I am just back from a company that runs heating and water plants, looks after its own equipment and pays for its own repairs. They need a compact electric rotary actuator that turns dampers, ball valves and butterfly valves through part of a turn. They would take 2,000 a year. It should be a middle-priced product.

**What it does**
- 40 N m rated, and 90 degrees in 10 s. It needs 55 N m to break a stuck valve loose.
- Up to ten strokes a day for ten years, nearly all of 90 degrees. Any of them may start with the 55 N m.
- The end positions can be set anywhere within 330 degrees.
- With the supply off, it holds the valve against 40 N m. When power returns, it knows its position without moving.

**What it fits**
- Valve flanges to ISO 5211, both F05 and F07, and their own brackets with four M6 screws on a 50 x 65 mm rectangle.
- Their couplings: 12 mm bore, with a 5 mm cross pin 34 mm from the flange. Coupling and lever weigh up to 2 kg.
- 24 V DC, at most 20 W at the rated load.
- Up to three cables in M16 x 1.5 glands, arriving from the valve's side.
- Plant control by open and close commands or 0 to 10 V, with a position signal back.

**Where it sits**
- Between pipes, in any position: at most 190 mm deep behind the flange, 165 mm wide and 95 mm high.
- One fitter holds it with one hand while starting the screws, so 3.2 kg at most.
- Plant rooms are hosed down: IP65.

**Repairs**
- Their fitters want to change the motor or the electronics with the unit still on the valve and the gears left alone.

---

**What the valve asks of the drive**

Ninety degrees in 10 s is 1.5 rpm, or 0.157 rad/s. At 40 N m the output is 40 x 0.157 = 6.3 W. Ten strokes a day for ten years make 36,500 strokes, and each may begin at 55 N m. That peak sizes the teeth, bearings and shaft. The 2 kg on the shaft adds only about 50 N at the front bearing.

**Holding without current**

A self-locking worm would hold the valve by itself, but locking means an efficiency below one half. At 0.4, with a motor of about 0.7, it draws 6.3 / 0.4 / 0.7 = 22 W, which is over the limit. Spur gears at about 0.95 a stage waste far less, but the valve can drive them backwards. So a spring-applied brake sits on the motor's rear shaft. The valve reaches it with at most 40 / 1,684 = 0.024 N m, and the brake holds 0.1.

**Five stages beside each other**

The motor is a bought brushless unit, 36 mm across: 24 V, 12 W, 3,000 rpm, 0.04 N m. A ratio of 1,684 gives 0.04 x 1,684 x 0.95^5 = 52 N m. The 0.78 A current limit allows 58.

Four stages would save a shaft. With 3.77 kept at the output, though, the other three need 7.6 each. The next wheel would then have 92 teeth of module 1, which is 92 mm across inside a 95 mm height limit. Five stages fit: 49/13, 54/12, 57/12 and twice 64/14, with modules from 1.25 down to 0.5.

A planetary train would put the motor on the output axis. I want that axis free for the position sensor.

**Reading the output itself**

The output pinion would be easy to reach, but it turns 3.5 times over the 330 degrees and leaves the position ambiguous after a power cut. Instead a 4 mm spindle, bonded into the output shaft, runs back between the wheels. It clears the nearest teeth by 1.0 mm and carries a magnet in a brass holder. A magnetic angle chip on a small board faces it. One turn covers the whole range, so the reading is absolute.

**Teeth that carry 1.8 kN**

At 55 N m the output wheel's teeth carry 55 / 0.0306 = 1,800 N over 14 mm. Contact pressure is about 1,280 MPa at the rated torque and 1,500 at the peak. For this few contacts tempered steel bears roughly 1,200, so the two slow stages are case-hardened 16MnCr5. The third wheel peaks near 1,150 MPa and the fast ones near 700. These stay in tempered 42CrMo4 and skip hardening and grinding. The third has only 4% in hand on a rough limit, so the life test must prove it; if it pits, it must be case-hardened too, with its bore kept soft for the knurl. All pinions are case-hardened, because their teeth work four to five times as often.

Gears are turned and hobbed, which needs no special tooling at 2,000 a year. The two slow wheels are shrunk on, with keys and circlips as a second hold. The faster ones press onto knurls.

**Bearings and the 12 mm shaft**

The output runs in a 6805 directly behind the seal and a 6901 31.5 mm further back. At the peak the teeth push with 1,796 / cos 20° = 1,911 N. The front one takes 1,911 x 19 / 31.5 = 1,150 N of it, against a static rating of 2.6 kN. The output pinion has a 6001 and a 6901, and its front bearing sees 1.45 kN of 2.36. The slow shaft runs in a needle cup and a flanged ball bearing, and the faster two in small flanged ball bearings.

The coupling fixes the shaft at 12 mm with a 5 mm hole through it. Plain torsion is 16 x 40,000 / (π x 12³) = 118 MPa, and the edge of the hole raises it to about 520, or 720 at the peak. Stainless 420, hardened through to 46 HRC, yields at 1,200. It needs no plating that could start a crack.

**A milled block in front of a casting**

One casting for everything would save a joint. But the F07 holes end 0.9 mm above the gear pocket, and a cast floor that thin may leak through its pores. So the front is a block of 6061-T6, milled from flat bar and anodised. It holds the valve patterns, the shaft seal, both front bearings and the slowest gear pair.

Behind it a die-cast A380 housing holds the other gears. All five of its shaft seats and the block's dowel seats are machined in one set-up. The housing overhangs the block on one side, so three M16 entries face the valve and wires rise beside the gears.

A 4 mm steel plate closes the gear room and carries the rear bearings of three shafts. It is cut by laser and its seats are finished on the mill. Two 4 mm pins guide it before any journal enters its bearing.

**Keeping water out of a plastic hood**

The hood is moulded polycarbonate, with a red ring of the same plastic, 10.5 mm high, under it. A tongue squeezes a 2 mm cord by 0.55 mm at each face of the ring. An M4 screw at 2 N m pulls with about 2.5 kN, and plastic would creep under that. Headed stainless sleeves carry the pull to the housing, metal on metal. Each has an O-ring in the hood and a bonded seal under its screw.

**Wiring and repair from the rear**

The control board stands 30 mm off the plate, just proud of the ring, so its terminals and keys can be reached with the hood off. Three short leads join it to motor, brake and sensor, through 8-, 2- and 4-pole plugs. No cable crosses a moving joint.

The motor sits on its own flange with a 19 mm spigot. Two screws beside the motor hold it, and a bay in the board lets it out. Once the valve is free of load, a fitter takes off the hood, pulls two plugs, undoes two screws and draws the motor out. Board, gears and valve flange stay as they are.

**Order of assembly**

1. Press five bearings and four dowels into the housing.
2. Insert the output shaft with its wheel, then the output pinion. Fit the slow wheel from behind.
3. Slide the block over both front bearings and onto its dowels, screw it down and press in the shaft seal.
4. Drop in the three faster shafts from the rear, grease them and fit the plate.
5. Add magnet, motor, sensor board and control board.
6. Close with ring, hood, sleeves and screws.

**Check against the brief**

- Torque 40 N m, peak 55: 52 at the motor's rating and 58 at the current limit by calculation; to be tested.
- 90 degrees in 10 s: 8.4 s at full speed leaves 1.6 s for creeping to the end; to be tested.
- Travel 330 degrees: 165 each way, with no stop in the gears; met.
- Holding 40 N m unpowered: met, with four times the torque needed at the brake.
- Position after a power cut: the sensor reads 360 degrees of the output, 330 are asked; met.
- Life: to be tested. The cross hole should bear about 100,000 peaks; 36,500 are asked.
- F05, F07, brackets, coupling and glands: M6 on 50 mm, M8 on 70, M6 on 50 x 65, a 12 mm shaft with a 5 mm hole at 34, three M16 x 1.5; met.
- Power: 0.54 A for the motor, 0.1 A for the brake and a little for the electronics make about 16 W of the 20 allowed at 40 N m; met.
- Size: 169.4 mm deep, 146 wide, 84 high, within 190, 165 and 95; met.
- Any position: bearings hold every shaft both ways; grease and seals are to be tested with the shaft up and down.
- Mass: 2.6 kg estimated; to be weighed.
- IP65 and control signals: to be tested.
- Motor and electronics changed in place: met for the electronics; missed for the motor, which can come off safely only while the valve is free of load.
- Price: not costed.

**Weak spots I accept, and some I don't**

- The brake leaves with the motor, so unless the valve is free of load, up to 40 N m swings the lever and can crush a hand. This one I don't accept: before release the gears need a lock that must engage before the motor can come off, and the model below has none yet. On the wheel that the motor drives, it has to hold only 40 / 368 = 0.11 N m, but both ways, at any angle and with a dead motor. Still to be worked out are how it grips that wheel, how it bars the way to the motor's two screws until it does, and how it stays in until the new motor is screwed down.
- Only 0.75 mm separates each bracket thread from the F07 thread beside it. One pattern may be used at a time, and the wall has yet to be tried with fully tightened screws.
- The block has a 1.5 mm wall beside one dowel hole.
- The sleeve heads press on the hood with an estimated 13 MPa, where polycarbonate bears about 14 for good. That is too close for an estimate, so the heads must be made wider, as must the hood's flutes round two of them, and the creep tested. The hood's sharp inside corners must be rounded, and also need a test.
- The needle bearing bears only 0.03 mm of offset, so its seat, the pins and the plate are held to 0.02. Each can still lie 0.01 off, and play at the pins adds 0.01. That makes 0.04 at worst, which is a miss. Before release the three positions must be tightened to 0.01, which makes 0.025, and the offset must still be measured on a first series.

design.py (build123d, millimetres) builds the pieces and their assembly, and ends with product, the parts list, where each made piece names the folder of its shop programs. Its other words: bodies: what moves as one, the first standing still; joins: how the copies of a body hold; joints: a tree, each at 0 in the pose drawn; couples: gears, screws, belts and cables; cables: drawn only; order: each copy with the way it comes from, and how far; show: about six seconds of the product at work; stands: false if it is held, hung or bolted down; mounted: what a wall, door or bench holds; yearly: how many are made in a year; spec: the ratings, loads, sizes and flows of such a product; drives: what moves each axis; tools: tool points with their payload; tolerances: datums, sizes and fits that matter, by piece. Part 1 of 2:

FILE: design.py
"""Compact electric part-turn actuator: 24 V brushless motor with holding brake, five spur stages, 40 N m, 90 degrees in 10 s.

Sizes stand in the actuator's own frame: z along the output, 0 on the flange; x along the long sides.
"""
import math
from collections import namedtuple

from build123d import *


# The bowed outline that hood, ring, housing and gear block share
RIM_X0, RIM_X1, CROWN, BOW_R, RIM_R = -70, 76, 42, 900, 3.5
BAND_X, BAND_W, BAND_ROOT_R, BAND_EDGE_R = 38.5, 11, 2.5, 0.7
LEAD_IN, EDGE_BREAK = 0.5, 0.3

# Levels along the axis
JOINT_Z, SHELF_Z, COLLAR_Z, RIM_Z, HOOD_Z = -38.5, -85.5, -91.5, -101.5, -112
POCKET_Z, FLOOR_Z, BOSS_Z, POST_Z, WIRING_Z = -14.8, -42.5, -47, -79, -90.5

# Tongues on housing and hood; a groove with a cord in each face of the ring
RIM_WALL, RING_WALL, SEAL_PATH_R, RIM_CORD, RIM_SQUEEZE = 4, 5, 3.5, 2, 0.55
TONGUE_W, TONGUE_H, GROOVE_W, TRACK_DRAFT = 2.1, 1.2, 2.65, 1
GROOVE_DEPTH = TONGUE_H + RIM_CORD - RIM_SQUEEZE

# Gear block
CASE_X0, CASE_INSET, CASE_R = -40.5, 2, 2.5
NOTCH_DEPTH, NOTCH_REACH, NOTCH_R = 7, 5.5, (3.2, 5.5)
BRACKET_X, BRACKET_Y = 50, 65
F05_PCD, F07_PCD = 50, 70  # ISO 5211 F05 (M6) and F07 (M8)
WHEEL_ROOM_R, PINION_ROOM_R = 33, 15
JOINT_SEAL_OFFSET, JOINT_GROOVE_W, JOINT_GROOVE_DEPTH, JOINT_CORD = 2.8, 2.6, 1.5, 2
SEAT_LEDGE, SEAT_RELIEF, SEAL_LEDGE_D = 1.5, 0.5, 28

# Housing
CASE_DRAFT, SHELF_EDGE_R, SHELF_ROOT_R = 0.75, 1.5, 2.5
CORE_DRAFT, CORE_R, FLOOR_R, LUG_R, BOSS_WALL, BOSS_DRAFT = 1.3, 2.5, 1, 4.25, 3.5, 3
ENTRY_X, ENTRY_STEP, ENTRY_D, ENTRY_PITCH = -55, 25.5, 16, 1.5  # EN 60423 M16 x 1.5
BLANK_D, BLANK_RIM, BLANK_H, BLANK_TURNS = 20, 1.5, 3, (-30, -60, 30)
BLANK_THREAD, BLANK_CORD, BLANK_GROOVE = 6, 1, 0.8

# Ring and hood
RING_H, RING_DRAFT = RIM_Z - HOOD_Z, 0.8
HOOD_H, HOOD_COLLAR, HOOD_INSET, HOOD_X1, HOOD_DRAFT = 56, 10, 1.4, 54, 1
HOOD_CORNER_R, HOOD_EDGE_R, FLUTE_W, STEP_X, STEP_Y, STEP_R = 2.5, 1.5, 12, -64, 30.5, 1.5
FLUTE_X, FLUTE_Y = -40, 33.5
HOOD_WALL, HOOD_CORE_R, HOOD_LUG_R = 2.8, 1.6, 5


def both_sides(*points):
    return [(x, side * y) for x, y in points for side in (1, -1)]


def polar(centre, distance, angle):
    return centre[0] + distance * math.cos(math.radians(angle)), centre[1] + distance * math.sin(math.radians(angle))


# Fastenings. Threads: pitch, clearance hole
THREADS = {1.6: (0.35, 1.8), 3: (0.5, 3.4), 4: (0.7, 4.5), 6: (1, 6.6), 8: (1.25, 9)}
DRILL_POINT, TAP_RUN_OUT, REAM_STOCK, REAM_RUN_OUT = 140, 2, 0.2, 0.6
ENTRIES = [(ENTRY_X, k * ENTRY_STEP) for k in (1, 0, -1)]
FLANGE_HOLES = {6: [polar((0, 0), F05_PCD / 2, 45 + 90 * k) for k in range(4)] + both_sides((BRACKET_X / 2, BRACKET_Y / 2), (-BRACKET_X / 2, BRACKET_Y / 2)),
                8: [polar((0, 0), F07_PCD / 2, 45 + 90 * k) for k in range(4)]}
# Thread depths to ISO 5211: F05 9 at least, F07 12. The F07 holes end flat, short of the gear pocket; run_out in pitches
Blind = namedtuple("Blind", "depth run_out point")
FLANGE_TAPS = {6: Blind(10, TAP_RUN_OUT, DRILL_POINT), 8: Blind(12, 1.5, 180)}
BLOCK_SCREWS = both_sides((-35, 32.5), (64, 32))
END_LUG_X = 67
HOOD_SCREWS = both_sides((FLUTE_X, 32.5), (END_LUG_X, 21))
PLATE_SCREWS = both_sides((-30.5, 32), (END_LUG_X, 30.5))
BLOCK_SCREW_L, HOOD_SCREW_L, PLATE_SCREW_L, MOTOR_SCREW_L, FLANGE_SCREW_L, BOARD_SCREW_L = 50, 30, 12, 10, 10, 6
BLOCK_TAP, HOOD_TAP, PLATE_TAP = 20, 10, 9.5
SUNK_HEAD_D, COUNTERSINK_D = 6.72, 7  # ISO 10642 M3
WASHER_D, WASHER_BORE, WASHER_T, LIP_BORE, LIP_T = 9, 6, 1, 4.6, 1.3  # bonded seals under the hood screws
WELL_D, WELL_DRAFT, POST_WELL = 6, 1.5, 26  # cored wells that keep the posts hollow
CORNER_WELL_D, CORNER_WELLS, END_WELL_D, END_WELL = 4.8, (27.5, 26), 7.2, 37

# Headed steel sleeves take the hood screws' pull past hood and ring to the housing; an O-ring seals each in the hood
LIMITER_BORE, LIMITER_D, LIMITER_L, LIMITER_HEAD_D, LIMITER_HEAD_H = 4.3, 6.5, RING_H + HOOD_COLLAR, 9.6, 1.2
LIMITER_HOLE, LIMITER_CORD, LIMITER_GLAND_D, LIMITER_GLAND_DEPTH = 6.8, 1, 8, 1.4
# Each gland lies under an ISO 3601-2 lead-in with rounded edges; a collar under the sleeve's head pushes the O-ring through it
LIMITER_LEAD, LIMITER_LEAD_ANGLE, LIMITER_MOUTH_R, LIMITER_THROAT_R, LIMITER_COLLAR_D = 0.9, 20, 0.1, 1, 7.7
LIMITER_GLAND_Z = HOOD_COLLAR - LIMITER_LEAD - LIMITER_GLAND_DEPTH

# Ground hollow dowels round two screws of the gear block; ISO 2338 pins that find the motor plate before any journal does.
# All four are pressed into the housing, and slip into reamed holes of block and plate
Dowel = namedtuple("Dowel", "bore d length depth places")
BLOCK_DOWEL, PLATE_DOWEL = Dowel(6.5, 8, 10, 5.5, BLOCK_SCREWS[::3]), Dowel(0, 4, 14, 7, both_sides((29, 32.5)))
DOWEL_PLAY, PIN_PLAY, SEAT_POSITION = 0.03, 0.02, 0.02

# Bearings (bore, outside, width) and their static safety at the peak torque
OUTPUT_BALL = (25, 37, 7)  # 6805: 2.6 kN against 1.15
FRONT_BALL = (12, 28, 8)  # 6001: 2.36 kN against 1.45
REAR_BALL = (12, 24, 6)  # 6901: 1.46 kN against 0.9
NEEDLE, NEEDLE_BASE, NEEDLE_LEDGE = (6, 10, 9), 1.6, 1  # BK 0609: 2.6 kN against 0.5; its closed end takes the shaft's weight
Flanged = namedtuple("Flanged", "bore outside width flange flange_t")
LARGE_BALL = Flanged(6, 15, 5, 17, 1.2)  # F696: 0.52 kN against 0.3
SMALL_BALL = Flanged(4, 9, 4, 10.3, 1)  # F684: 0.22 kN against 0.15
RUNNING, SLIDING, SLIP, BEARING_FIT, PRESS, KNURLED = -0.03, -0.03, -0.02, 0.01, 0.02, 0.05  # on the shaft
NEEDLE_SEAT = NEEDLE[1] - PRESS  # bored to R6
REAR_SEAT, LARGE_SEAT, SMALL_SEAT = (ball[1] - BEARING_FIT for ball in (REAR_BALL, LARGE_BALL, SMALL_BALL))  # M7
OUTPUT_SEAT, FRONT_SEAT = OUTPUT_BALL[1], FRONT_BALL[1]  # H7: the gear block slides over both outer rings
END_PLAY, RELIEF_W, RELIEF_DEPTH = 0.2, 1, 0.2
OUTPUT_BALL_Z, FRONT_BALL_Z, REAR_BALL_Z, NEEDLE_Z = -13.5, -14.7, JOINT_Z - REAR_BALL[2], JOINT_Z - NEEDLE[2]
OUTPUT_SEAT_DEPTH = OUTPUT_BALL_Z + OUTPUT_BALL[2] + END_PLAY - POCKET_Z
FRONT_SEAT_DEPTH = FRONT_BALL_Z + FRONT_BALL[2] + END_PLAY - POCKET_Z

# Gear train from the output to the motor. heading: from the wheel to its pinion; face: the wheel's front
Stage = namedtuple("Stage", "module wheel pinion heading face width")
STAGES = [Stage(1.25, 49, 13, 0, -15.5, 14),
          Stage(1, 54, 12, 148, -51, 8),
          Stage(0.6, 57, 12, 176, -60, 6),
          Stage(0.5, 64, 14, 241, -67, 4),
          Stage(0.5, 64, 14, 277, -72, 4)]
SHIFT, BACKLASH, PRESSURE_ANGLE, PINION_LEAD = 0.3, 0.05, 20, 0.3  # shift in modules; backlash in mm off every tooth
RATIO = math.prod(stage.wheel / stage.pinion for stage in STAGES)  # 1684
AXES = [(0, 0)]
for _stage in STAGES:
    AXES.append(polar(AXES[-1], _stage.module * (_stage.wheel + _stage.pinion) / 2, _stage.heading))
PLATE_BALLS = {2: LARGE_BALL, 3: SMALL_BALL, 4: SMALL_BALL}  # by axis
WHEEL_BORES = [25, 11, 8, 5.5, 5.5]

# The two slow hubs are shrunk on, and friction alone carries three times their peak torque; DIN 6885 keys and DIN 471 circlips secure them
Key = namedtuple("Key", "width height length in_shaft in_hub")
Clip = namedtuple("Clip", "groove_d groove_w thickness band lug")
Hub = namedtuple("Hub", "outside length interference key clip")
HUBS = [Hub(40, 19.5, 0.035, Key(8, 7, 18, 4, 3.3), Clip(23.9, 1.3, 1.2, 3, 4.4)),
        Hub(22, 20, 0.025, Key(4, 4, 18, 2.5, 1.8), Clip(10.5, 1.1, 1, 1.8, 3.3))]

# Output shaft: stainless, hardened through to 46 HRC (yield 1200 MPa), with no case or plating to start a crack.
# The cross hole is reamed for a hardened ISO 8734 pin and countersunk at both ends. Its edge sees 520 MPa at the rated torque,
# under the fatigue limit of about 600, and 720 at the peak, which the steel bears some 100 000 times.
SHAFT_D, SHAFT_COLLAR_Z, SHAFT_ROOT_R, CROSS_D, CROSS_SINK_D, CROSS_Z, SHAFT_POSE = 12, -0.5, 0.8, 5, 6.4, 34, 105
LIP_SEAL, LIP_SEAL_Z = (25, 32, 4), -4.5  # bore, outside, width
SHAFT_END_Z, SEAL_GRIP = 45, 0.2
SEAL_LEAD = (1.25, 2.2)  # DIN 3760 lead-in for the lip, radial and along the shaft
SHOULDER_D, ABUTMENT_D, ABUTMENT_L = 28, 15, 0.6  # each bears on an inner ring only
SHAFT_GROUND_D = SHAFT_D - 0.02  # 12 h8
SPANNER_PCD, SPANNER_D, SPANNER_DEPTH, SPANNER_ANGLE = 18.5, 1.2, 3, 120

# Motor with the brake on its rear shaft end, and the flange by which both go on from the hood's side
PLATE_T, PLATE_R, PLATE_GAP, PLATE_LEDGE = 4, 2.5, 0.3, 1
PLATE_Z = POST_Z - PLATE_T
MOUNT_W, MOUNT_T, MOUNT_CROP, MOUNT_R, MOUNT_SCREW_X, SPIGOT_D, SPIGOT_L = 38, 5, 17, 3.5, 15.5, 19, 6
MOTOR_Z = PLATE_Z - MOUNT_T
MOTOR_D, MOTOR_L, MOTOR_PILOT_D, MOTOR_PILOT_H, MOTOR_PCD, MOTOR_TAP = 36, 50, 16, 2, 28, 6
BRAKE_D, BRAKE_L, BRAKE_DISC_D, BRAKE_DISC_T, BRAKE_DISC_AT = 32, 24, 22, 2, 17
MOTOR_SHAFT_D, MOTOR_SHAFT_L, MOTOR_FLAT, ROTOR_D, MOTOR_END = 3, 17, 1.2, 17, 7
MOTOR_PINION_L, MOTOR_HUB_D, MOTOR_HUB_L, TOOTH_LEAD, SET_SCREW_D, SET_SCREW_L = 9.5, 6, 4, 1, 1.6, 2
MOTOR_PINION_Z = MOTOR_Z + MOTOR_SHAFT_L - MOTOR_PINION_L
MOTOR_LEAD, BRAKE_LEAD, GROMMET = 45, 8, (4, 8, 6)
MOTOR_SCREWS = [polar((0, 0), MOTOR_PCD / 2, 90 * k) for k in range(4)]  # about the motor's axis
MOUNT_SCREWS = [(way * MOUNT_SCREW_X, -way * MOUNT_SCREW_X) for way in (1, -1)]

# A spindle, bonded into the output shaft, runs between the wheels and through the plate, and carries the encoder's magnet
SPINDLE_D, SPINDLE_L, SPINDLE_DEPTH = 4, 50, 9
SPINDLE_SEAT = SPINDLE_D - SLIP
HOLDER_D, HOLDER_BORE, HOLDER_L, SENSOR_WINDOW, MAGNET_D, MAGNET_H, MAGNET_SEAT_D = 9, 4.05, 9, 9.8, 6, 2.5, 6.1
SPINDLE_Z = REAR_BALL_Z + SPINDLE_DEPTH - SPINDLE_L
MAGNET_Z = SPINDLE_Z - MAGNET_H

# Boards. The control board has a bay through which the motor comes out
BOARD_T, BOARD_HOLE, BOARD_R, BOARD_RISE, SENSOR_RISE = 1.6, 3.2, 2, 30, 8
BOARD_X0, BOARD_X1, BOARD_W, TERMINAL_X0, TERMINAL_Y0, TERMINAL_Y1, BAY_X0, BAY_X1, BAY_Y = -33, 51, 70, -51, -18, 25, -37, 3.5, 3
SENSOR_X0, SENSOR_X1, SENSOR_W, SENSOR_POST_Y, SENSOR_TURN = -5, 10.5, 32, 11.5, 45
SPACER_AF, SPACER_STUD, SPACER_TAP = 5.5, 6, 5.5
BOARD_POSTS = [(-31.5, 8), (-20, 30), (9, -30), *both_sides((46, 30))]
SENSOR_POSTS = [polar((0, 0), SENSOR_POST_Y, SENSOR_TURN + turn) for turn in (90, -90)]
BOARD_Z, SENSOR_Z = PLATE_Z - BOARD_RISE, PLATE_Z - SENSOR_RISE

# JST PH and XH sockets and plugs, each placed on its own board. The brake's has a boss under one corner, and goes in one way only
Series = namedtuple("Series", "step pin hole end width offset height plug bosses")
PH = Series(step=2, pin=0.64, hole=0.75, end=2, width=4.5, offset=0, height=6, plug=6.5, bosses=[])
XH = Series(step=2.5, pin=0.9, hole=1, end=2.45, width=5.75, offset=-0.5, height=7, plug=8.3, bosses=[(-2, 2.85)])
Socket = namedtuple("Socket", "x y poles series")
MOTOR_SOCKET, BRAKE_SOCKET, SIGNAL_SOCKET, SENSOR_SOCKET = Socket(37, -12, 8, PH), Socket(43, 2.5, 2, XH), Socket(11, 11, 4, PH), Socket(7, 0, 4, PH)
SOCKET_WALL, SOCKET_FLOOR, SOCKET_TAIL, SOCKET_BOSS_D, SOCKET_BOSS_L, SOCKET_BOSS_HOLE, PLUG_GRIP = 0.5, 1.5, 3.4, 1.1, 1.5, 1.2, 0.03

FLAT = (Align.CENTER, Align.CENTER, Align.MIN)
HUNG = (Align.CENTER, Align.CENTER, Align.MAX)


def tip_d(module, teeth, shift):
    return module * (teeth + 2 + 2 * shift)


def pinion_d(stage):
    return tip_d(stage.module, stage.pinion, SHIFT)


def lean(height, angle):
    return height * math.tan(math.radians(angle))


# Shafts: the level of the rear end, then each diameter with the level at which it ends
Shaft = namedtuple("Shaft", "start steps")
HUB_Z = [stage.face - hub.length for stage, hub in zip(STAGES, HUBS)]
NECK_D, OUTPUT_PINION_Z = 13.6, -30.5
SLEEVE_BORE, SLEEVE_D, SLEEVE_L = 12.2, 15.5, REAR_BALL_Z - STAGES[1].face
REAR_JOURNAL = [(REAR_BALL[0] + BEARING_FIT, JOINT_Z - RELIEF_W), (REAR_BALL[0] - 2 * RELIEF_DEPTH, JOINT_Z)]


def front_journal(ball, z):
    return [(ball[0] - 2 * RELIEF_DEPTH, z + RELIEF_W), (ball[0] + BEARING_FIT, z + ball[2])]


def keyed_seat(k, end):
    """A pilot for the hub, the circlip's groove, and the seat."""
    bore, hub = WHEEL_BORES[k], HUBS[k]
    return [(bore + SLIDING, HUB_Z[k] - hub.clip.groove_w), (hub.clip.groove_d, HUB_Z[k]), (bore + hub.interference, end)]


def layshaft(k, front, end):
    """The shaft on axis k: it carries the wheel of stage k and the pinion of the stage before. Its front journal runs from front to end."""
    ball, seat = PLATE_BALLS[k], WHEEL_BORES[k]
    face, relief = POST_Z + ball.flange_t, ball.bore - 2 * RELIEF_DEPTH
    return Shaft(face - ball.width, [(ball.bore + SLIP, face + END_PLAY - RELIEF_W), (relief, face + END_PLAY),
                                     (seat - KNURLED, STAGES[k].face - STAGES[k].width), (seat + KNURLED, STAGES[k].face),
                                     (pinion_d(STAGES[k - 1]), STAGES[k - 1].face + PINION_LEAD), (seat, front),
                                     (relief, front + RELIEF_W), (ball.bore + SLIP, end)])


SHAFTS = [Shaft(REAR_BALL_Z, [*REAR_JOURNAL, (ABUTMENT_D, JOINT_Z + ABUTMENT_L), *keyed_seat(0, STAGES[0].face), (SHOULDER_D, OUTPUT_BALL_Z),
                              *front_journal(OUTPUT_BALL, OUTPUT_BALL_Z), (LIP_SEAL[0] + SLIDING, SHAFT_COLLAR_Z), (SHAFT_GROUND_D, SHAFT_END_Z)]),
          Shaft(HUB_Z[1] - 3, [*keyed_seat(1, STAGES[1].face + LEAD_IN), (REAR_BALL[0] + SLIDING, REAR_BALL_Z), *REAR_JOURNAL, (NECK_D, OUTPUT_PINION_Z),
                               (pinion_d(STAGES[0]), STAGES[0].face + PINION_LEAD), (NECK_D, FRONT_BALL_Z), *front_journal(FRONT_BALL, FRONT_BALL_Z)]),
          layshaft(2, NEEDLE_Z - NEEDLE_LEDGE - LEAD_IN, JOINT_Z - NEEDLE_BASE - END_PLAY),
          *(layshaft(k, BOSS_Z - SMALL_BALL.flange_t - END_PLAY, BOSS_Z - SMALL_BALL.flange_t + SMALL_BALL.width) for k in (3, 4))]


# ---------------------------------------------------------------- Sketches

def level(z, sketch):
    return Pos(0, 0, z) * sketch


def drafted(sketch, foot, top, angle):
    """A sketch raised from foot to top, its sides leaning in."""
    with BuildPart() as body:
        extrude(level(foot, sketch), top - foot)
        draft(body.faces().filter_by(Plane.XY, reverse=True), Plane.XY.offset(foot), angle)
    return body.part


def bowed(inset, x0=None, x1=None, corner=0):
    """The rim's outline, set in all round; x0 and x1 cut it shorter."""
    x0, x1 = RIM_X0 + inset if x0 is None else x0, RIM_X1 - inset if x1 is None else x1
    middle = (RIM_X0 + RIM_X1) / 2
    bow = [(x, CROWN - BOW_R + math.sqrt((BOW_R - inset) ** 2 - (x - middle) ** 2)) for x in (x1, middle, x0)]
    under = [(x, -y) for x, y in reversed(bow)]
    with BuildSketch() as outline:
        with BuildLine():
            ThreePointArc(bow)
            Line(bow[-1], under[0])
            ThreePointArc(under)
            Line(under[-1], bow[0])
        make_face()
        if corner:
            fillet(outline.vertices(), corner)
    return outline.sketch


def sharp(builder):
    """The corners of a sketch at which the edges are not tangent."""
    def ways(vertex):
        return [edge % end for edge in builder.edges() for end in (0, 1) if (edge @ end - Vector(vertex)).length < 1e-4]
    return [vertex for vertex in builder.vertices() if Vector.cross(*ways(vertex)).length > 0.01]


def lugs(on_side=(), in_corner=(), reach=0, radius=None, on_end=(), size=30):
    """Lands that reach round screws and run out to the long side, into the corner, or to the end at +x."""
    out = size / 2 - reach
    with BuildSketch() as lands:
        for x, y in on_side:
            with Locations((x, y + math.copysign(out, y))):
                SlotOverall(size, 2 * reach, rotation=90)
        for x, y in in_corner:
            with Locations((x + math.copysign(out, x), y + math.copysign(out, y))):
                RectangleRounded(size, size, radius or reach)
        for x, y in on_end:
            with Locations((x + out, y)):
                SlotOverall(size, 2 * reach)
    return lands.sketch


def hood_lugs(reach):
    return lugs(on_side=HOOD_SCREWS[:2], on_end=HOOD_SCREWS[2:], reach=reach)


def less(outline, cuts, radius):
    """An outline less some lands, with every corner rounded."""
    with BuildSketch() as room:
        add(outline)
        for cut in cuts:
            add(cut, mode=Mode.SUBTRACT)
        fillet(sharp(room), radius)
    return room.sketch


def mouth(wall):
    """The opening of ring or hood, round the lugs of the hood screws."""
    return less(bowed(wall), [hood_lugs(HOOD_LUG_R)], HOOD_CORE_R)


def gear_case(inset):
    """The rim's outline, set in, without the shelf of the cable entries."""
    return bowed(inset, CASE_X0 - CASE_INSET + inset)


def housing_room(z):
    """The housing's inside from level z on: it narrows at the shelf, and again at the ledge and posts of the motor plate."""
    step = lean(z - RIM_Z, CORE_DRAFT)
    if z < POST_Z:
        wall, lands = (bowed if z < WIRING_Z else gear_case)(RIM_WALL + step), hood_lugs(LUG_R + step)
    else:
        wall, lands = gear_case(RIM_WALL + PLATE_LEDGE + step), lugs(PLATE_DOWEL.places, PLATE_SCREWS[:2] + HOOD_SCREWS[2:] + BLOCK_SCREWS[2:], LUG_R + step)
    return less(wall, [lands], CORE_R - step)


def plate_plan(grow=0):
    """The motor plate lies on the ledge all round, and shuts the gear room off from the wiring."""
    step = lean(POST_Z - RIM_Z, CORE_DRAFT) + PLATE_GAP - grow
    return less(gear_case(RIM_WALL + step), [hood_lugs(LUG_R + step)], PLATE_R + grow)


def mount_plan():
    """The motor flange: a square with two corners cropped."""
    with BuildSketch() as plan:
        Rectangle(MOUNT_W, MOUNT_W)
        chamfer([corner for corner in plan.vertices() if corner.X * corner.Y > 0], MOUNT_CROP)
        fillet(plan.vertices(), MOUNT_R)
    return plan.sketch


def seal_path(grow=0):
    return bowed(RING_WALL / 2 - grow, corner=max(SEAL_PATH_R + grow, 0))


def rim_track(width, height):
    """A tapered strip along the rim seal's path: a tongue, or a groove."""
    outer, inner = (seal_path(way * width / 2) for way in (1, -1))
    with BuildPart() as track:
        add(drafted(outer, 0, height, TRACK_DRAFT))
        add(drafted(inner, 0, height, -TRACK_DRAFT), mode=Mode.SUBTRACT)
    return track.part


def hood_plan(wall):
    """The hood above its collar, with flutes and stepped corners, set in by wall."""
    steps = both_sides((STEP_X - STEP_R, STEP_Y + STEP_R))
    cuts = [lugs(on_side=both_sides((FLUTE_X, FLUTE_Y)), reach=FLUTE_W / 2 + wall),
            lugs(in_corner=steps, reach=STEP_R + wall, radius=max(STEP_R, wall))]
    return less(bowed(HOOD_INSET + wall, x1=HOOD_X1 - wall), cuts, HOOD_CORE_R if wall else HOOD_CORNER_R)


def collar_and_band(foot, collar, end):
    """Seen on a long side: the collar, and the band that rises from it."""
    with BuildSketch(Plane.XZ) as side:
        with Locations((0, foot)):
            Rectangle(4 * RIM_X1, collar - foot, align=(Align.CENTER, Align.MIN))
        with Locations((BAND_X, foot)):
            Trapezoid(BAND_W, end - foot, 90 - CASE_DRAFT, align=(Align.CENTER, Align.MIN))
        fillet([v for v in side.vertices() if abs(v.Y - collar) < 0.01 and abs(v.X - BAND_X) < BAND_W], BAND_ROOT_R)
    return side.sketch


def pocket_plan(grow=0):
    """The room of the output wheel and its pinion."""
    large, small = WHEEL_ROOM_R + grow, PINION_ROOM_R + grow
    touch = math.degrees(math.acos((large - small) / AXES[1][0]))
    left, right = [polar(AXES[0], large, a) for a in (touch, 180, -touch)], [polar(AXES[1], small, a) for a in (-touch, 0, touch)]
    with BuildSketch() as plan:
        with BuildLine():
            ThreePointArc(left)
            Line(left[-1], right[0])
            ThreePointArc(right)
            Line(right[-1], left[0])
        make_face()
    return plan.sketch


def toothed(module, teeth, shift):
    """Involute spur teeth with round roots, one tooth on +x."""
    alpha, pitch_r = math.radians(PRESSURE_ANGLE), module * teeth / 2
    base, tip = pitch_r * math.cos(alpha), tip_d(module, teeth, shift) / 2
    root = tip - 2.25 * module
    thickness = module * (math.pi / 2 + 2 * shift * math.tan(alpha)) - BACKLASH

    def half(r):
        roll = math.acos(min(base / r, 1))
        return math.degrees(thickness / (2 * pitch_r) + math.tan(alpha) - alpha - math.tan(roll) + roll)

    foot = root + 0.2 * module
    radii = [foot + (tip - foot) * k / 4 for k in range(5)]
    with BuildSketch() as gear:
        with BuildLine():
            for k in range(teeth):
                at, step = 360 * k / teeth, 360 / teeth
                rise, fall = ([polar((0, 0), r, at + way * half(r)) for r in radii] for way in (-1, 1))
                Spline(rise)
                ThreePointArc(rise[-1], polar((0, 0), tip, at), fall[-1])
                Spline(fall[::-1])
                ThreePointArc(fall[0], polar((0, 0), root, at + step / 2), polar((0, 0), foot, at + step - half(foot)))
        make_face()
    return gear.sketch


def half_section(points):
    with BuildSketch(Plane.XZ) as section:
        Polygon(*points, align=None)
    return section.sketch


def shaft_section(shaft):
    """Half of a stepped shaft with chamfered ends, its rear end on z = 0."""
    points, z = [(0, 0)], 0
    for d, end in shaft.steps:
        points += [(d / 2, z), (d / 2, end - shaft.start)]
        z = end - shaft.start
    (rear, _), (front, _) = points[1], points[-1]
    return half_section([(0, 0), (rear - LEAD_IN, 0), (rear, LEAD_IN), *points[2:-1], (front, z - LEAD_IN), (front - LEAD_IN, z), (0, z)])


def drilled_depth(d, depth, run_out=TAP_RUN_OUT):
    """How deep the full diameter of the tap drill goes under a thread."""
    return depth + run_out * THREADS[d][0]


def tapped(d, depth, run_out=TAP_RUN_OUT, point=DRILL_POINT, lead=EDGE_BREAK):
    """A tapped hole, the drilled hole under it and the drill's point."""
    drill, drilled = d - THREADS[d][0], drilled_depth(d, depth, run_out)
    section = half_section([(0, 0), (0, -drilled - lean(drill / 2, 90 - point / 2)), (drill / 2, -drilled), (drill / 2, -depth),
                            (d / 2, -depth), (d / 2, -EDGE_BREAK), (d / 2 + lead, 0)])
    with BuildPart() as hole:
        revolve(section, Axis.Z)
    return hole.part


def dowel_seat(dowel, play=0):
    radius = (dowel.d + play) / 2
    with BuildPart() as seat:
        revolve(half_section([(0, 0), (0, -dowel.depth), (radius, -dowel.depth), (radius, -EDGE_BREAK), (radius + EDGE_BREAK, 0)]), Axis.Z)
        Cylinder((dowel.d - REAM_STOCK) / 2, dowel.depth + REAM_RUN_OUT, align=HUNG)
    return seat.part


def well(depth, d=WELL_D):
    with BuildPart() as hole:
        Cone(d / 2 - lean(depth, WELL_DRAFT), d / 2, depth, align=HUNG)
    return hole.part


def on(z, points):
    return [(x, y, z) for x, y in points]


def about(centre, points):
    return [(centre[0] + x, centre[1] + y) for x, y in points]


def edges_at(builder, z):
    return [edge for edge in builder.edges() if all(abs((edge @ t).Z - z) < 1e-3 for t in (0, 0.5, 1))]


def circles(builder, z, *diameters):
    return [edge for edge in edges_at(builder, z) if edge.geom_type == GeomType.CIRCLE and any(abs(2 * edge.radius - d) < 1e-3 for d in diameters)]


def band_edges(builder, collar, end):
    """The outer edge that runs round the collar and up both sides of the band."""
    sides = [face for face in builder.faces() if abs(face.normal_at().Y) < 1e-6 and collar - 0.01 < face.center().Z < end]
    return [edge for face in sides for edge in face.edges() if abs((edge @ 0.5).Y) > 1 or abs((edge @ 0.5).X - BAND_X) > BAND_W]


# ---------------------------------------------------------------- Case

def housing_casting(stock=0):
    """The housing without its holes; stock lies on the joint face, the rim and its tongue."""
    front, step = JOINT_Z + stock, lean(JOINT_Z - COLLAR_Z, CASE_DRAFT)
    with BuildPart() as collar:
        add(drafted(bowed(0, corner=RIM_R), RIM_Z, front, CASE_DRAFT))
        extrude(collar_and_band(RIM_Z - 1, COLLAR_Z, 0), 2 * CROWN, both=True, mode=Mode.INTERSECT)
        fillet(band_edges(collar, COLLAR_Z, JOINT_Z - 1), BAND_EDGE_R)
    with BuildPart() as core:
        for foot, top in ((RIM_Z, WIRING_Z), (WIRING_Z, POST_Z), (POST_Z, FLOOR_Z)):
            add(drafted(housing_room(foot), foot, top, CORE_DRAFT))
        fillet(edges_at(core, FLOOR_Z), FLOOR_R)
    with BuildPart() as casting:
        add(drafted(bowed(CASE_INSET - step, corner=CASE_R + step), COLLAR_Z, front, CASE_DRAFT))
        # The shelf of the cable entries
        root = CASE_X0 - lean(JOINT_Z - SHELF_Z, CASE_DRAFT)
        with BuildSketch(Plane.XZ) as shelf:
            Polygon((2 * RIM_X0, SHELF_Z), (root, SHELF_Z), (root + lean(-SHELF_Z, CASE_DRAFT), 0), (2 * RIM_X0, 0), align=None)
            fillet(shelf.vertices().sort_by_distance((root, SHELF_Z))[0], SHELF_ROOT_R)
        extrude(amount=2 * CROWN, both=True, mode=Mode.SUBTRACT)
        rim = [edge for edge in casting.edges() if SHELF_Z - 0.01 < (edge @ 0.5).Z < front - 1 and (edge @ 0.5).X < CASE_X0]
        fillet([edge for edge in rim if abs((edge @ 0.5).Y) > 1 or (edge @ 0.5).X < ENTRY_X], SHELF_EDGE_R)
        add(collar.part)
        add(core.part, mode=Mode.SUBTRACT)
        if stock:
            extrude(casting.faces().sort_by(Axis.Z)[0], stock)
        with Locations((0, 0, RIM_Z - stock)):
            add(rim_track(TONGUE_W + stock, TONGUE_H), rotation=(180, 0, 0))
        # Bosses of the bearings
        bosses = [(REAR_BALL[1], BOSS_Z)] * 2 + [(NEEDLE[1], NEEDLE_Z - NEEDLE_LEDGE)] + [(SMALL_BALL.outside, BOSS_Z)] * 2
        for (x, y), (seat, z) in zip(AXES, bosses):
            with Locations((x, y, z)):
                top, high = seat / 2 + BOSS_WALL, FLOOR_Z - z + 1
                Cone(top, top + lean(high, BOSS_DRAFT), high, align=FLAT)
        roots = [edge for edge in edges_at(casting, FLOOR_Z) if min(math.dist(at, tuple(edge @ 0.5)[:2]) for at in AXES[:5]) < REAR_BALL[1] / 2 + BOSS_WALL + 1]
        fillet(roots, FLOOR_R)
        for places, depth, d in ((PLATE_DOWEL.places, POST_WELL, WELL_D), (HOOD_SCREWS[2:], END_WELL, END_WELL_D),
                                 (BLOCK_SCREWS[:2], CORNER_WELLS[0], CORNER_WELL_D), (BLOCK_SCREWS[2:], CORNER_WELLS[1], CORNER_WELL_D)):
            with Locations(on(front, places)):
                add(well(depth + stock, d), mode=Mode.SUBTRACT)
    return casting.part


def make_housing():
    with BuildPart() as housing:
        add(housing_casting())
        with Locations(on(JOINT_Z, AXES[:2])):
            CounterBoreHole(REAR_BALL[1] / 2 - SEAT_LEDGE, REAR_SEAT / 2, REAR_BALL[2], JOINT_Z - BOSS_Z)
        with Locations((*AXES[2], JOINT_Z)):
            CounterBoreHole(NEEDLE[1] / 2 - NEEDLE_LEDGE, NEEDLE_SEAT / 2, NEEDLE[2], NEEDLE[2] + NEEDLE_LEDGE)
        with Locations(on(JOINT_Z, AXES[3:5])):
            Hole(SMALL_SEAT / 2, JOINT_Z - BOSS_Z)
        chamfer(circles(housing, JOINT_Z, REAR_SEAT, NEEDLE_SEAT), LEAD_IN)
        chamfer(circles(housing, BOSS_Z, SMALL_SEAT), EDGE_BREAK)
        with Locations(on(SHELF_Z, ENTRIES)):
            Cylinder(ENTRY_D / 2, SHELF_Z - WIRING_Z, align=HUNG, mode=Mode.SUBTRACT)
        with Locations(on(JOINT_Z, BLOCK_SCREWS)):
            add(tapped(6, BLOCK_TAP), mode=Mode.SUBTRACT)
            add(dowel_seat(BLOCK_DOWEL, -PRESS), mode=Mode.SUBTRACT)
        for hole, places in ((dowel_seat(PLATE_DOWEL, -PRESS), on(POST_Z, PLATE_DOWEL.places)), (tapped(4, PLATE_TAP), on(POST_Z, PLATE_SCREWS)),
                             (tapped(4, HOOD_TAP), on(RIM_Z, HOOD_SCREWS))):
            with Locations(places):
                add(hole, rotation=(180, 0, 0), mode=Mode.SUBTRACT)
    return housing.part


def make_gear_block():
    with BuildPart() as block:
        extrude(bowed(CASE_INSET, CASE_X0, corner=CASE_R), JOINT_Z)
        for screws, radius in zip((BLOCK_SCREWS[:2], BLOCK_SCREWS[2:]), NOTCH_R):
            extrude(lugs(in_corner=screws, reach=NOTCH_REACH, radius=radius), -NOTCH_DEPTH, mode=Mode.SUBTRACT)
        with Locations(BLOCK_SCREWS):
            Hole(THREADS[6][1] / 2)
        for d, points in FLANGE_HOLES.items():
            with Locations(points):
                add(tapped(d, *FLANGE_TAPS[d], lead=0), mode=Mode.SUBTRACT)
        # Gear pocket, seal groove, bearing seats and dowel holes
        extrude(level(JOINT_Z, pocket_plan()), POCKET_Z - JOINT_Z, mode=Mode.SUBTRACT)
        with BuildSketch(Plane.XY.offset(JOINT_Z)):
            add(pocket_plan(JOINT_SEAL_OFFSET + JOINT_GROOVE_W / 2))
            add(pocket_plan(JOINT_SEAL_OFFSET - JOINT_GROOVE_W / 2), mode=Mode.SUBTRACT)
        extrude(amount=JOINT_GROOVE_DEPTH, mode=Mode.SUBTRACT)
        CounterBoreHole(SEAL_LEDGE_D / 2, LIP_SEAL[1] / 2, -LIP_SEAL_Z)
        for at, ball, seat, depth in zip(AXES, (OUTPUT_BALL, FRONT_BALL), (OUTPUT_SEAT, FRONT_SEAT), (OUTPUT_SEAT_DEPTH, FRONT_SEAT_DEPTH)):
            with Locations((*at, POCKET_Z)):
                Cylinder(seat / 2, depth, align=FLAT, mode=Mode.SUBTRACT)
                Cylinder(ball[1] / 2 - SEAT_LEDGE, depth + SEAT_RELIEF, align=FLAT, mode=Mode.SUBTRACT)
        chamfer(circles(block, POCKET_Z, OUTPUT_SEAT, FRONT_SEAT), LEAD_IN)
        chamfer(circles(block, 0, LIP_SEAL[1]), EDGE_BREAK)
        with Locations(on(JOINT_Z, BLOCK_DOWEL.places)):
            add(dowel_seat(BLOCK_DOWEL, DOWEL_PLAY), rotation=(180, 0, 0), mode=Mode.SUBTRACT)
    return block.part


def screw_pins(height):
    """The tapered, moulded holes of the compression sleeves."""
    radius = LIMITER_HOLE / 2
    with BuildPart() as pins:
        with Locations(HOOD_SCREWS):
            Cone(radius + lean(height, RING_DRAFT), radius, height, align=FLAT)
    return pins.part


def make_ring():
    """The face toward the housing lies on z = 0."""
    with BuildPart() as ring:
        add(drafted(bowed(0, corner=RIM_R), 0, RING_H, RING_DRAFT))
        add(drafted(mouth(RING_WALL), 0, RING_H, RING_DRAFT), mode=Mode.SUBTRACT)
        with Locations(Location(), Location((0, 0, RING_H), (180, 0, 0))):
            add(rim_track(GROOVE_W, GROOVE_DEPTH), mode=Mode.SUBTRACT)
        add(screw_pins(RING_H), mode=Mode.SUBTRACT)
    return ring.part


def make_hood():
    """Its mouth lies on z = 0."""
    ceiling, throat = HOOD_COLLAR - HOOD_WALL, HOOD_COLLAR - LIMITER_LEAD
    lead_d = LIMITER_GLAND_D + 2 * lean(LIMITER_LEAD, LIMITER_LEAD_ANGLE)
    with BuildPart() as collar:
        add(drafted(bowed(0, corner=RIM_R), 0, HOOD_H + HOOD_INSET, HOOD_DRAFT))
        fillet(edges_at(collar, HOOD_H + HOOD_INSET), HOOD_EDGE_R + HOOD_INSET)
        extrude(collar_and_band(-1, HOOD_COLLAR, 2 * HOOD_H), 2 * CROWN, both=True, mode=Mode.INTERSECT)
        fillet(band_edges(collar, HOOD_COLLAR, HOOD_H), BAND_EDGE_R)
    with BuildPart() as core:
        add(drafted(hood_plan(HOOD_WALL), ceiling, HOOD_H - HOOD_WALL, HOOD_DRAFT))
        fillet(edges_at(core, HOOD_H - HOOD_WALL), BAND_EDGE_R)
        add(drafted(mouth(RIM_WALL), 0, ceiling, HOOD_DRAFT))
    with BuildPart() as hood:
        add(drafted(hood_plan(0), HOOD_COLLAR, HOOD_H, HOOD_DRAFT))
        fillet(edges_at(hood, HOOD_H), HOOD_EDGE_R)
        add(collar.part)
        add(core.part, mode=Mode.SUBTRACT)
        add(rim_track(TONGUE_W, TONGUE_H), rotation=(180, 0, 0))
        add(screw_pins(LIMITER_GLAND_Z), mode=Mode.SUBTRACT)
        with Locations(on(throat, HOOD_SCREWS)):
            add(well(LIMITER_GLAND_DEPTH, LIMITER_GLAND_D), mode=Mode.SUBTRACT)
            Cone(LIMITER_GLAND_D / 2, lead_d / 2, LIMITER_LEAD, align=FLAT, mode=Mode.SUBTRACT)
        fillet(circles(hood, HOOD_COLLAR, lead_d), LIMITER_MOUTH_R)
        fillet(circles(hood, throat, LIMITER_GLAND_D), LIMITER_THROAT_R)
    return hood.part


def make_compression_sleeve():
    """Its head lies on z = 0."""
    with BuildPart() as sleeve:
        Cylinder(LIMITER_HEAD_D / 2, LIMITER_HEAD_H, align=FLAT)
        Cylinder(LIMITER_COLLAR_D / 2, LIMITER_HEAD_H + LIMITER_LEAD, align=FLAT)
        Cylinder(LIMITER_D / 2, LIMITER_HEAD_H + LIMITER_L, align=FLAT)
        chamfer(circles(sleeve, LIMITER_HEAD_H + LIMITER_L, LIMITER_D), EDGE_BREAK)
        Hole(LIMITER_BORE / 2)
    return sleeve.part


def make_motor_plate():
    seats = [(LARGE_SEAT, AXES[2:3]), (SMALL_SEAT, AXES[3:5]), (PLATE_DOWEL.d + PIN_PLAY, PLATE_DOWEL.places)]
    with BuildPart() as plate:
        extrude(plate_plan(), PLATE_T)
        for d, points in [*seats, (SPIGOT_D, AXES[5:]), (SENSOR_WINDOW, AXES[:1]), (THREADS[4][1], PLATE_SCREWS),
                          (3, BOARD_POSTS + SENSOR_POSTS + about(AXES[5], MOUNT_SCREWS))]:
            with Locations(points):
                Hole(d / 2)
        chamfer(circles(plate, PLATE_T, *(d for d, _ in seats)), EDGE_BREAK)
    return plate.part


def make_motor_flange():
    """The motor's face lies on z = 0. The spigot enters the plate before the pinion meets its wheel."""
    with BuildPart() as flange:
        extrude(mount_plan(), MOUNT_T)
        Cylinder((SPIGOT_D + SLIDING) / 2, MOUNT_T + SPIGOT_L, align=FLAT)
        chamfer(circles(flange, MOUNT_T + SPIGOT_L, SPIGOT_D + SLIDING), LEAD_IN)
        Hole(MOTOR_PILOT_D / 2)
        with Locations(on(MOUNT_T, MOTOR_SCREWS)):
            CounterSinkHole(THREADS[3][1] / 2, COUNTERSINK_D / 2, counter_sink_angle=90)
        with Locations(MOUNT_SCREWS):
            Hole(THREADS[3][1] / 2)
    return flange.part


# ---------------------------------------------------------------- Gear train

def keyseat_plane(k):
    """The floor of the keyseat in the shaft on axis k, its x along the shaft."""
    middle = HUB_Z[k] + HUBS[k].length / 2 - SHAFTS[k].start
    return Plane((WHEEL_BORES[k] / 2 - HUBS[k].key.in_shaft, 0, middle), x_dir=(0, 0, 1), z_dir=(1, 0, 0))


def make_output_shaft():
    start, key = SHAFTS[0].start, HUBS[0].key
    collar, track = SHAFT_COLLAR_Z - start, (LIP_SEAL[0] + SLIDING) / 2
    with BuildPart() as shaft:
        revolve(shaft_section(SHAFTS[0]), Axis.Z)
        fillet(circles(shaft, collar, SHAFT_GROUND_D), SHAFT_ROOT_R)
        revolve(half_section([(track - SEAL_LEAD[0], collar), (track, collar - SEAL_LEAD[1]), (track, collar)]), Axis.Z, mode=Mode.SUBTRACT)
        Cylinder(SPINDLE_SEAT / 2, SPINDLE_DEPTH, align=FLAT, mode=Mode.SUBTRACT)
        chamfer(circles(shaft, 0, SPINDLE_SEAT) + circles(shaft, JOINT_Z + ABUTMENT_L - start, WHEEL_BORES[0] + SLIDING), EDGE_BREAK)
        with BuildSketch(keyseat_plane(0)):
            SlotOverall(key.length, key.width)
        extrude(amount=key.height, mode=Mode.SUBTRACT)
        with PolarLocations(SHAFT_D / 2, 2), Locations(Location((0, 0, CROSS_Z - start), (0, 90, 0))):
            CounterSinkHole(CROSS_D / 2, CROSS_SINK_D / 2, SHAFT_D / 2, 90)
        with Locations((0, 0, collar)), PolarLocations(SPANNER_PCD / 2, 2, SPANNER_ANGLE):
            Hole(SPANNER_D / 2, SPANNER_DEPTH)
    return shaft.part


def teeth_span(k):
    """Where the pinion begins and ends on the shaft of axis k."""
    shaft = SHAFTS[k]
    at = shaft.steps.index(max(shaft.steps))
    return shaft.steps[at - 1][1] - shaft.start, shaft.steps[at][1] - shaft.start


def shoulders(k):
    """The chamfered shoulders of the pinion shaft on axis k, as (diameter, level), the rear one first."""
    steps = SHAFTS[k].steps
    return [(steps[3][0], steps[2][1])] if k < len(HUBS) else [(steps[2][0], steps[1][1]), steps[-3]]


def pinion_shaft(k):
    stage, (rear, front) = STAGES[k - 1], teeth_span(k)
    with BuildPart() as shaft:
        revolve(shaft_section(SHAFTS[k]), Axis.Z)
        with Locations((0, 0, rear)):
            Cylinder(pinion_d(stage), front - rear, align=FLAT, mode=Mode.SUBTRACT)
        extrude(level(rear, toothed(stage.module, stage.pinion, SHIFT)), front - rear)
        for d, z in shoulders(k):
            chamfer(circles(shaft, z - SHAFTS[k].start, d), EDGE_BREAK)
        if k < len(HUBS):
            with BuildSketch(keyseat_plane(k)):
                SlotOverall(HUBS[k].key.length, HUBS[k].key.width)
            extrude(amount=HUBS[k].key.height, mode=Mode.SUBTRACT)
    return shaft.part


def wheel(k):
    """The wheel of stage k, its rear face on z = 0."""
    stage, bore, hub = STAGES[k], WHEEL_BORES[k], HUBS[k] if k < len(HUBS) else None
    length = hub.length if hub else stage.width
    with BuildPart() as gear:
        extrude(level(length - stage.width, toothed(stage.module, stage.wheel, -SHIFT)), stage.width)
        if hub:
            Cylinder(hub.outside / 2, length, align=FLAT)
            chamfer(circles(gear, 0, hub.outside), LEAD_IN)
            fillet(circles(gear, length - stage.width, hub.outside), SHAFT_ROOT_R)
        Hole(bore / 2)
        chamfer(circles(gear, 0, bore) + circles(gear, length, bore), EDGE_BREAK)
        if hub:
            Box(bore / 2 + hub.key.in_hub, hub.key.width, length, align=(Align.MIN, Align.CENTER, Align.MIN), mode=Mode.SUBTRACT)
    return gear.part


def make_output_wheel():
    return wheel(0)


def make_output_pinion():
    return pinion_shaft(1)


def make_slow_wheel():
    return wheel(1)


def make_slow_pinion():
    return pinion_shaft(2)


def make_middle_wheel():
    return wheel(2)


def make_middle_pinion():
    return pinion_shaft(3)


def make_fast_wheel():
    return wheel(3)


def make_fast_pinion():
    return pinion_shaft(4)


def make_motor_pinion():
    stage = STAGES[4]
    tip = pinion_d(stage) / 2
    nose = half_section([(tip - TOOTH_LEAD, MOTOR_PINION_L), (tip + TOOTH_LEAD, MOTOR_PINION_L - 2 * TOOTH_LEAD), (tip + TOOTH_LEAD, MOTOR_PINION_L)])
    with BuildPart() as pinion:
        Cylinder(MOTOR_HUB_D / 2, MOTOR_HUB_L, align=FLAT)
        extrude(level(MOTOR_HUB_L, toothed(stage.module, stage.pinion, SHIFT)), MOTOR_PINION_L - MOTOR_HUB_L)
        revolve(nose, Axis.Z, mode=Mode.SUBTRACT)
        Hole(MOTOR_SHAFT_D / 2)
        chamfer(circles(pinion, 0, MOTOR_SHAFT_D, MOTOR_HUB_D), EDGE_BREAK)
        with Locations(Location((0, 0, MOTOR_HUB_L / 2), (0, 90, 0))):
            Cylinder(SET_SCREW_D / 2, MOTOR_HUB_D, align=FLAT, mode=Mode.SUBTRACT)
    return pinion.part


def make_spacer_sleeve():
    with BuildPart() as sleeve:
        Cylinder(SLEEVE_D / 2, SLEEVE_L, align=FLAT)
        Hole(SLEEVE_BORE / 2)
        chamfer(circles(sleeve, SLEEVE_L, SLEEVE_BORE), EDGE_BREAK)
    return sleeve.part


def make_magnet_holder():
    """Brass, to leave the magnet's field alone. The magnet's seat is at z = 0."""
    with BuildPart() as holder:
        Cylinder(HOLDER_D / 2, HOLDER_L, align=FLAT)
        Hole(HOLDER_BORE / 2)
        Cylinder(MAGNET_SEAT_D / 2, MAGNET_H, align=FLAT, mode=Mode.SUBTRACT)
        chamfer(circles(holder, HOLDER_L, HOLDER_BORE) + circles(holder, 0, MAGNET_SEAT_D), EDGE_BREAK)
    return holder.part


# ---------------------------------------------------------------- Bought parts

def socket_screw(d, length, head_d, head_h, key, crown):
    with BuildPart() as screw:
        Cylinder(head_d / 2, head_h, align=FLAT)
        fillet(circles(screw, head_h, head_d), crown)
        Cylinder(d / 2, length, align=HUNG)
        chamfer(circles(screw, -length, d), d / 10)
        with BuildSketch(Plane.XY.offset(head_h)):
            RegularPolygon(key / 2, 6, major_radius=False)
        extrude(amount=-0.55 * head_h, mode=Mode.SUBTRACT)
        with Locations((0, 0, head_h)):
            Cone(0.45 * key, 0.6 * key, 0.15 * key, align=HUNG, mode=Mode.SUBTRACT)
    return screw.part


def make_block_screw():
    return socket_screw(6, BLOCK_SCREW_L, 10, 6, 5, 0.6)


def make_hood_screw():
    return socket_screw(4, HOOD_SCREW_L, 7.6, 2.2, 2.5, 1.8)


def make_plate_screw():
    return socket_screw(4, PLATE_SCREW_L, 7, 4, 3, 0.4)


def make_motor_screw():
    with BuildPart() as screw:
        Cone(1.5, SUNK_HEAD_D / 2, SUNK_HEAD_D / 2 - 1.5, align=HUNG)
        Cylinder(1.5, MOTOR_SCREW_L, align=HUNG)
        chamfer(circles(screw, -MOTOR_SCREW_L, 3), EDGE_BREAK)
        with BuildSketch():
            RegularPolygon(1, 6, major_radius=False)
        extrude(amount=-1.1, mode=Mode.SUBTRACT)
    return screw.part


def make_flange_screw():
    return socket_screw(3, FLANGE_SCREW_L, 5.5, 3, 2.5, 0.3)


def make_board_screw():
    return socket_screw(3, BOARD_SCREW_L, 5.5, 3, 2.5, 0.3)


def make_set_screw():
    with BuildPart() as screw:
        Cylinder(SET_SCREW_D / 2, SET_SCREW_L, align=HUNG)
        chamfer(circles(screw, -SET_SCREW_L, SET_SCREW_D), 0.2)
        with BuildSketch():
            RegularPolygon(0.35, 6, major_radius=False)
        extrude(amount=-0.8, mode=Mode.SUBTRACT)
    return screw.part


def plain_ring(bore, outside, width, edge=0):
    with BuildPart() as ring:
        Cylinder(outside / 2, width, align=FLAT)
        if edge:
            chamfer(ring.edges().filter_by(GeomType.CIRCLE), edge)
        if bore:
            Hole(bore / 2)
    return ring.part


def make_sealing_washer():
    return plain_ring(WASHER_BORE, WASHER_D, WASHER_T)


def make_washer_lip():
    return plain_ring(LIP_BORE, WASHER_BORE, LIP_T)


def make_dowel(size):
    return plain_ring(size.bore, size.d, size.length, EDGE_BREAK)


def make_magnet():
    return plain_ring(0, MAGNET_D, MAGNET_H, 0.2)


def make_pin(d, length):
    return plain_ring(0, d, length, d / 10)


def make_needle_bearing():  # cup and needles as one piece
    """Its open end lies on z = 0. The circle inside the needles is F8."""
    with BuildPart() as cup:
        add(plain_ring(0, *NEEDLE[1:], EDGE_BREAK))
        Cylinder((NEEDLE[0] + 0.02) / 2, NEEDLE[2] - NEEDLE_BASE, align=FLAT, mode=Mode.SUBTRACT)
    return cup.part


def make_inner_ring(bore, outside, width):  # the balls go with the outer ring
    return plain_ring(bore, bore + 0.32 * (outside - bore), width)


def make_outer_ring(bore, outside, width):
    return plain_ring(bore + 0.32 * (outside - bore) + 0.1, outside, width, EDGE_BREAK)


def make_flanged_ring(size):
    """An outer ring, with its flange at the top."""
    with BuildPart() as ring:
        add(make_outer_ring(*size[:3]))
        add(level(size.width - size.flange_t, plain_ring(size.outside - 1, size.flange, size.flange_t)))
    return ring.part


def make_key(size):
    with BuildPart() as key:
        with BuildSketch():
            SlotOverall(size.length, size.width)
        extrude(amount=size.height)
    return key.part

def make_circlip(size):
    inside = size.groove_d / 2
    eyes = both_sides((inside + size.lug / 2 - 0.3, size.lug / 2 + 0.4))
    with BuildPart() as clip:
        with BuildSketch():
            with Locations((-size.band / 5, 0)):
                Circle(inside + 0.8 * size.band)
            with Locations(eyes):
                Circle(size.lug / 2)
                Circle(size.lug / 4, mode=Mode.SUBTRACT)
            Circle(inside, mode=Mode.SUBTRACT)
            Rectangle(size.groove_d, 1.2, align=(Align.MIN, Align.CENTER), mode=Mode.SUBTRACT)
        extrude(amount=size.thickness)
    return clip.part


def make_shaft_seal():
    lip, outside, width = LIP_SEAL[0] / 2, (LIP_SEAL[1] + SEAL_GRIP) / 2, LIP_SEAL[2]
    section = half_section([(lip + 0.5, 0), (outside, 0), (outside, width), (outside - 1.8, width), (outside - 2, width - 1.5),
                            (lip + 0.5, width - 1.5), (lip - 0.15, 0.8)])
    with BuildPart() as seal:
        revolve(section, Axis.Z)
    return seal.part


def cord(outline, d):
    """An O-ring as it lies in its groove, its middle plane on z = 0."""
    path = outline.wire()
    with BuildPart() as seal:
        with BuildSketch(Plane(path @ 0, z_dir=path % 0)):
            Circle(d / 2)
        sweep(path=path)
    return seal.part


def make_rim_seal():
    return cord(seal_path(), RIM_CORD)


def make_joint_seal():
    return cord(pocket_plan(JOINT_SEAL_OFFSET), JOINT_CORD)


def make_blanking_plug():
    with BuildPart() as plug:
        with BuildSketch(Plane.XZ):
            with BuildLine():
                Polyline((0, BLANK_H), (0, -BLANK_THREAD), (ENTRY_D / 2, -BLANK_THREAD), (ENTRY_D / 2, BLANK_GROOVE),
                         (ENTRY_D / 2 + 1.3 * BLANK_CORD, BLANK_GROOVE), (ENTRY_D / 2 + 1.3 * BLANK_CORD, 0), (BLANK_D / 2, 0), (BLANK_D / 2, BLANK_RIM))
                TangentArc((0, BLANK_H), (BLANK_D / 2, BLANK_RIM), tangent=(1, 0))
            make_face()
        revolve(axis=Axis.Z)
        fillet(circles(plug, BLANK_RIM, BLANK_D), 0.6)
        with BuildSketch(Plane.XY.offset(BLANK_H)):
            Rectangle(9, 1.3)
            Rectangle(1.3, 6)
        extrude(amount=-2.2, mode=Mode.SUBTRACT)
    return plug.part


def make_o_ring(bore, d):
    with BuildPart() as seal:
        Torus((bore + d) / 2, d / 2)
    return seal.part


def make_motor_stator():
    """Its face lies on z = 0."""
    with BuildPart() as stator:
        Cylinder(MOTOR_D / 2, MOTOR_L, align=HUNG)
        Cylinder((MOTOR_PILOT_D + SLIDING) / 2, MOTOR_PILOT_H, align=FLAT)
        chamfer(circles(stator, -MOTOR_L, MOTOR_D) + circles(stator, MOTOR_PILOT_H, MOTOR_PILOT_D + SLIDING), LEAD_IN)
        with Locations((MOTOR_D / 2, 0, -MOTOR_LEAD)):
            Box(*GROMMET)
        with Locations((0, 0, -MOTOR_END)):
            Cylinder(ROTOR_D / 2 + 0.4, MOTOR_L - 2 * MOTOR_END, align=HUNG, mode=Mode.SUBTRACT)
        Hole((MOTOR_SHAFT_D - RUNNING) / 2)
        with Locations(MOTOR_SCREWS):
            Hole(1.5, MOTOR_TAP)
    return stator.part


def make_motor_brake():  # coil, springs, armature and cover as one piece
    """The face on the motor's rear shield lies on z = 0."""
    with BuildPart() as brake:
        Cylinder(BRAKE_D / 2, BRAKE_L, align=HUNG)
        chamfer(circles(brake, -BRAKE_L, BRAKE_D), LEAD_IN)
        with Locations((BRAKE_D / 2, 0, -BRAKE_LEAD)):
            Box(*GROMMET)
        with Locations((0, 0, -BRAKE_DISC_AT)):
            Cylinder(BRAKE_DISC_D / 2 + 1, BRAKE_DISC_T + END_PLAY, mode=Mode.SUBTRACT)
        Hole(MOTOR_SHAFT_D, BRAKE_DISC_AT)
    return brake.part


def make_motor_rotor():
    """Shaft, magnets, and the brake's disc on the rear end."""
    shaft = MOTOR_SHAFT_D + SLIDING / 2
    with BuildPart() as rotor:
        with Locations((0, 0, MOTOR_SHAFT_L)):
            Cylinder(shaft / 2, MOTOR_SHAFT_L + MOTOR_L + BRAKE_DISC_AT, align=HUNG)
        chamfer(circles(rotor, MOTOR_SHAFT_L, shaft), LEAD_IN)
        with Locations((MOTOR_FLAT, 0, MOTOR_SHAFT_L - MOTOR_PINION_L)):
            Box(shaft, shaft, MOTOR_SHAFT_L, align=(Align.MIN, Align.CENTER, Align.MIN), mode=Mode.SUBTRACT)
        with Locations((0, 0, -MOTOR_L / 2)):
            Cylinder(ROTOR_D / 2, MOTOR_L - 2 * MOTOR_END - END_PLAY)
        with Locations((0, 0, -MOTOR_L - BRAKE_DISC_AT)):
            Cylinder(BRAKE_DISC_D / 2, BRAKE_DISC_T)
    return rotor.part


def make_spacer(length):
    with BuildPart() as spacer:
        with BuildSketch():
            RegularPolygon(SPACER_AF / 2, 6, major_radius=False)
        extrude(amount=length)
        Cylinder(1.5, SPACER_STUD, align=HUNG)
        with Locations((0, 0, length)):
            Hole(1.5, SPACER_TAP)
    return spacer.part


def pole_span(size):
    return (size.poles - 1) * size.series.step


def socket_length(size):
    return pole_span(size) + 2 * size.series.end


def make_socket(size):
    """The poles lie along y; the slot in one wall keys the plug."""
    series = size.series
    with BuildPart() as socket:
        with Locations((series.offset, 0)):
            Box(series.width, socket_length(size), series.height, align=FLAT)
        with Locations((series.offset, 0, SOCKET_FLOOR)):
            Box(series.width - 2 * SOCKET_WALL, socket_length(size) - 2 * SOCKET_WALL, series.height, align=FLAT, mode=Mode.SUBTRACT)
        with Locations((series.width / 2, 0, SOCKET_FLOOR)):
            Box(series.width, pole_span(size) + 0.2, series.height, align=FLAT, mode=Mode.SUBTRACT)
        with GridLocations(0, series.step, 1, size.poles):
            Cylinder(series.pin / 2, SOCKET_TAIL, align=HUNG)
        for boss in series.bosses:
            with Locations(boss):
                Cylinder(SOCKET_BOSS_D / 2, SOCKET_BOSS_L, align=HUNG)
    return socket.part


def make_plug(size):
    series = size.series
    with BuildPart() as plug:
        with Locations((series.offset, 0)):
            Box(series.width - 2 * SOCKET_WALL, socket_length(size) - 2 * SOCKET_WALL + PLUG_GRIP, series.plug, align=FLAT)
            Box(series.width / 2, pole_span(size), series.plug, align=(Align.MIN, Align.CENTER, Align.MIN))
        with Locations((series.offset, 0, series.plug)):
            Box(series.width, socket_length(size), 1.5, align=HUNG)
    return plug.part


# ---------------------------------------------------------------- Boards; they lie turned over about x, parts toward the hood

def make_control_board():
    side = BOARD_W / 2
    corners = [(BOARD_X1, side), (BOARD_X1, -side), (BAY_X1, -side), (BAY_X1, BAY_Y), (BAY_X0, BAY_Y), (BAY_X0, TERMINAL_Y0),
               (TERMINAL_X0, TERMINAL_Y0), (TERMINAL_X0, TERMINAL_Y1), (BOARD_X0, TERMINAL_Y1), (BOARD_X0, side)]
    with BuildPart() as board:
        with BuildSketch() as outline:
            Polygon([(x, -y) for x, y in corners], align=None)
            fillet(outline.vertices(), BOARD_R)
        extrude(amount=BOARD_T)
        with Locations([(x, -y) for x, y in BOARD_POSTS]):
            Hole(BOARD_HOLE / 2)
        for socket in (MOTOR_SOCKET, BRAKE_SOCKET, SIGNAL_SOCKET):
            with Locations((socket.x, -socket.y)), GridLocations(0, socket.series.step, 1, socket.poles):
                Hole(socket.series.hole / 2)
        with Locations((BRAKE_SOCKET.x, -BRAKE_SOCKET.y)), Locations(BRAKE_SOCKET.series.bosses):
            Hole(SOCKET_BOSS_HOLE / 2)
    return board.part


def make_encoder_board():
    """The angle chip hangs under the origin."""
    with BuildPart() as board:
        with BuildSketch(), Locations(((SENSOR_X0 + SENSOR_X1) / 2, 0)):
            RectangleRounded(SENSOR_X1 - SENSOR_X0, SENSOR_W, BOARD_R)
        extrude(amount=BOARD_T)
        with Locations(both_sides((0, SENSOR_POST_Y))):
            Hole(BOARD_HOLE / 2)
        with Locations(SENSOR_SOCKET[:2]), GridLocations(0, SENSOR_SOCKET.series.step, 1, SENSOR_SOCKET.poles):
            Hole(SENSOR_SOCKET.series.hole / 2)
    return board.part
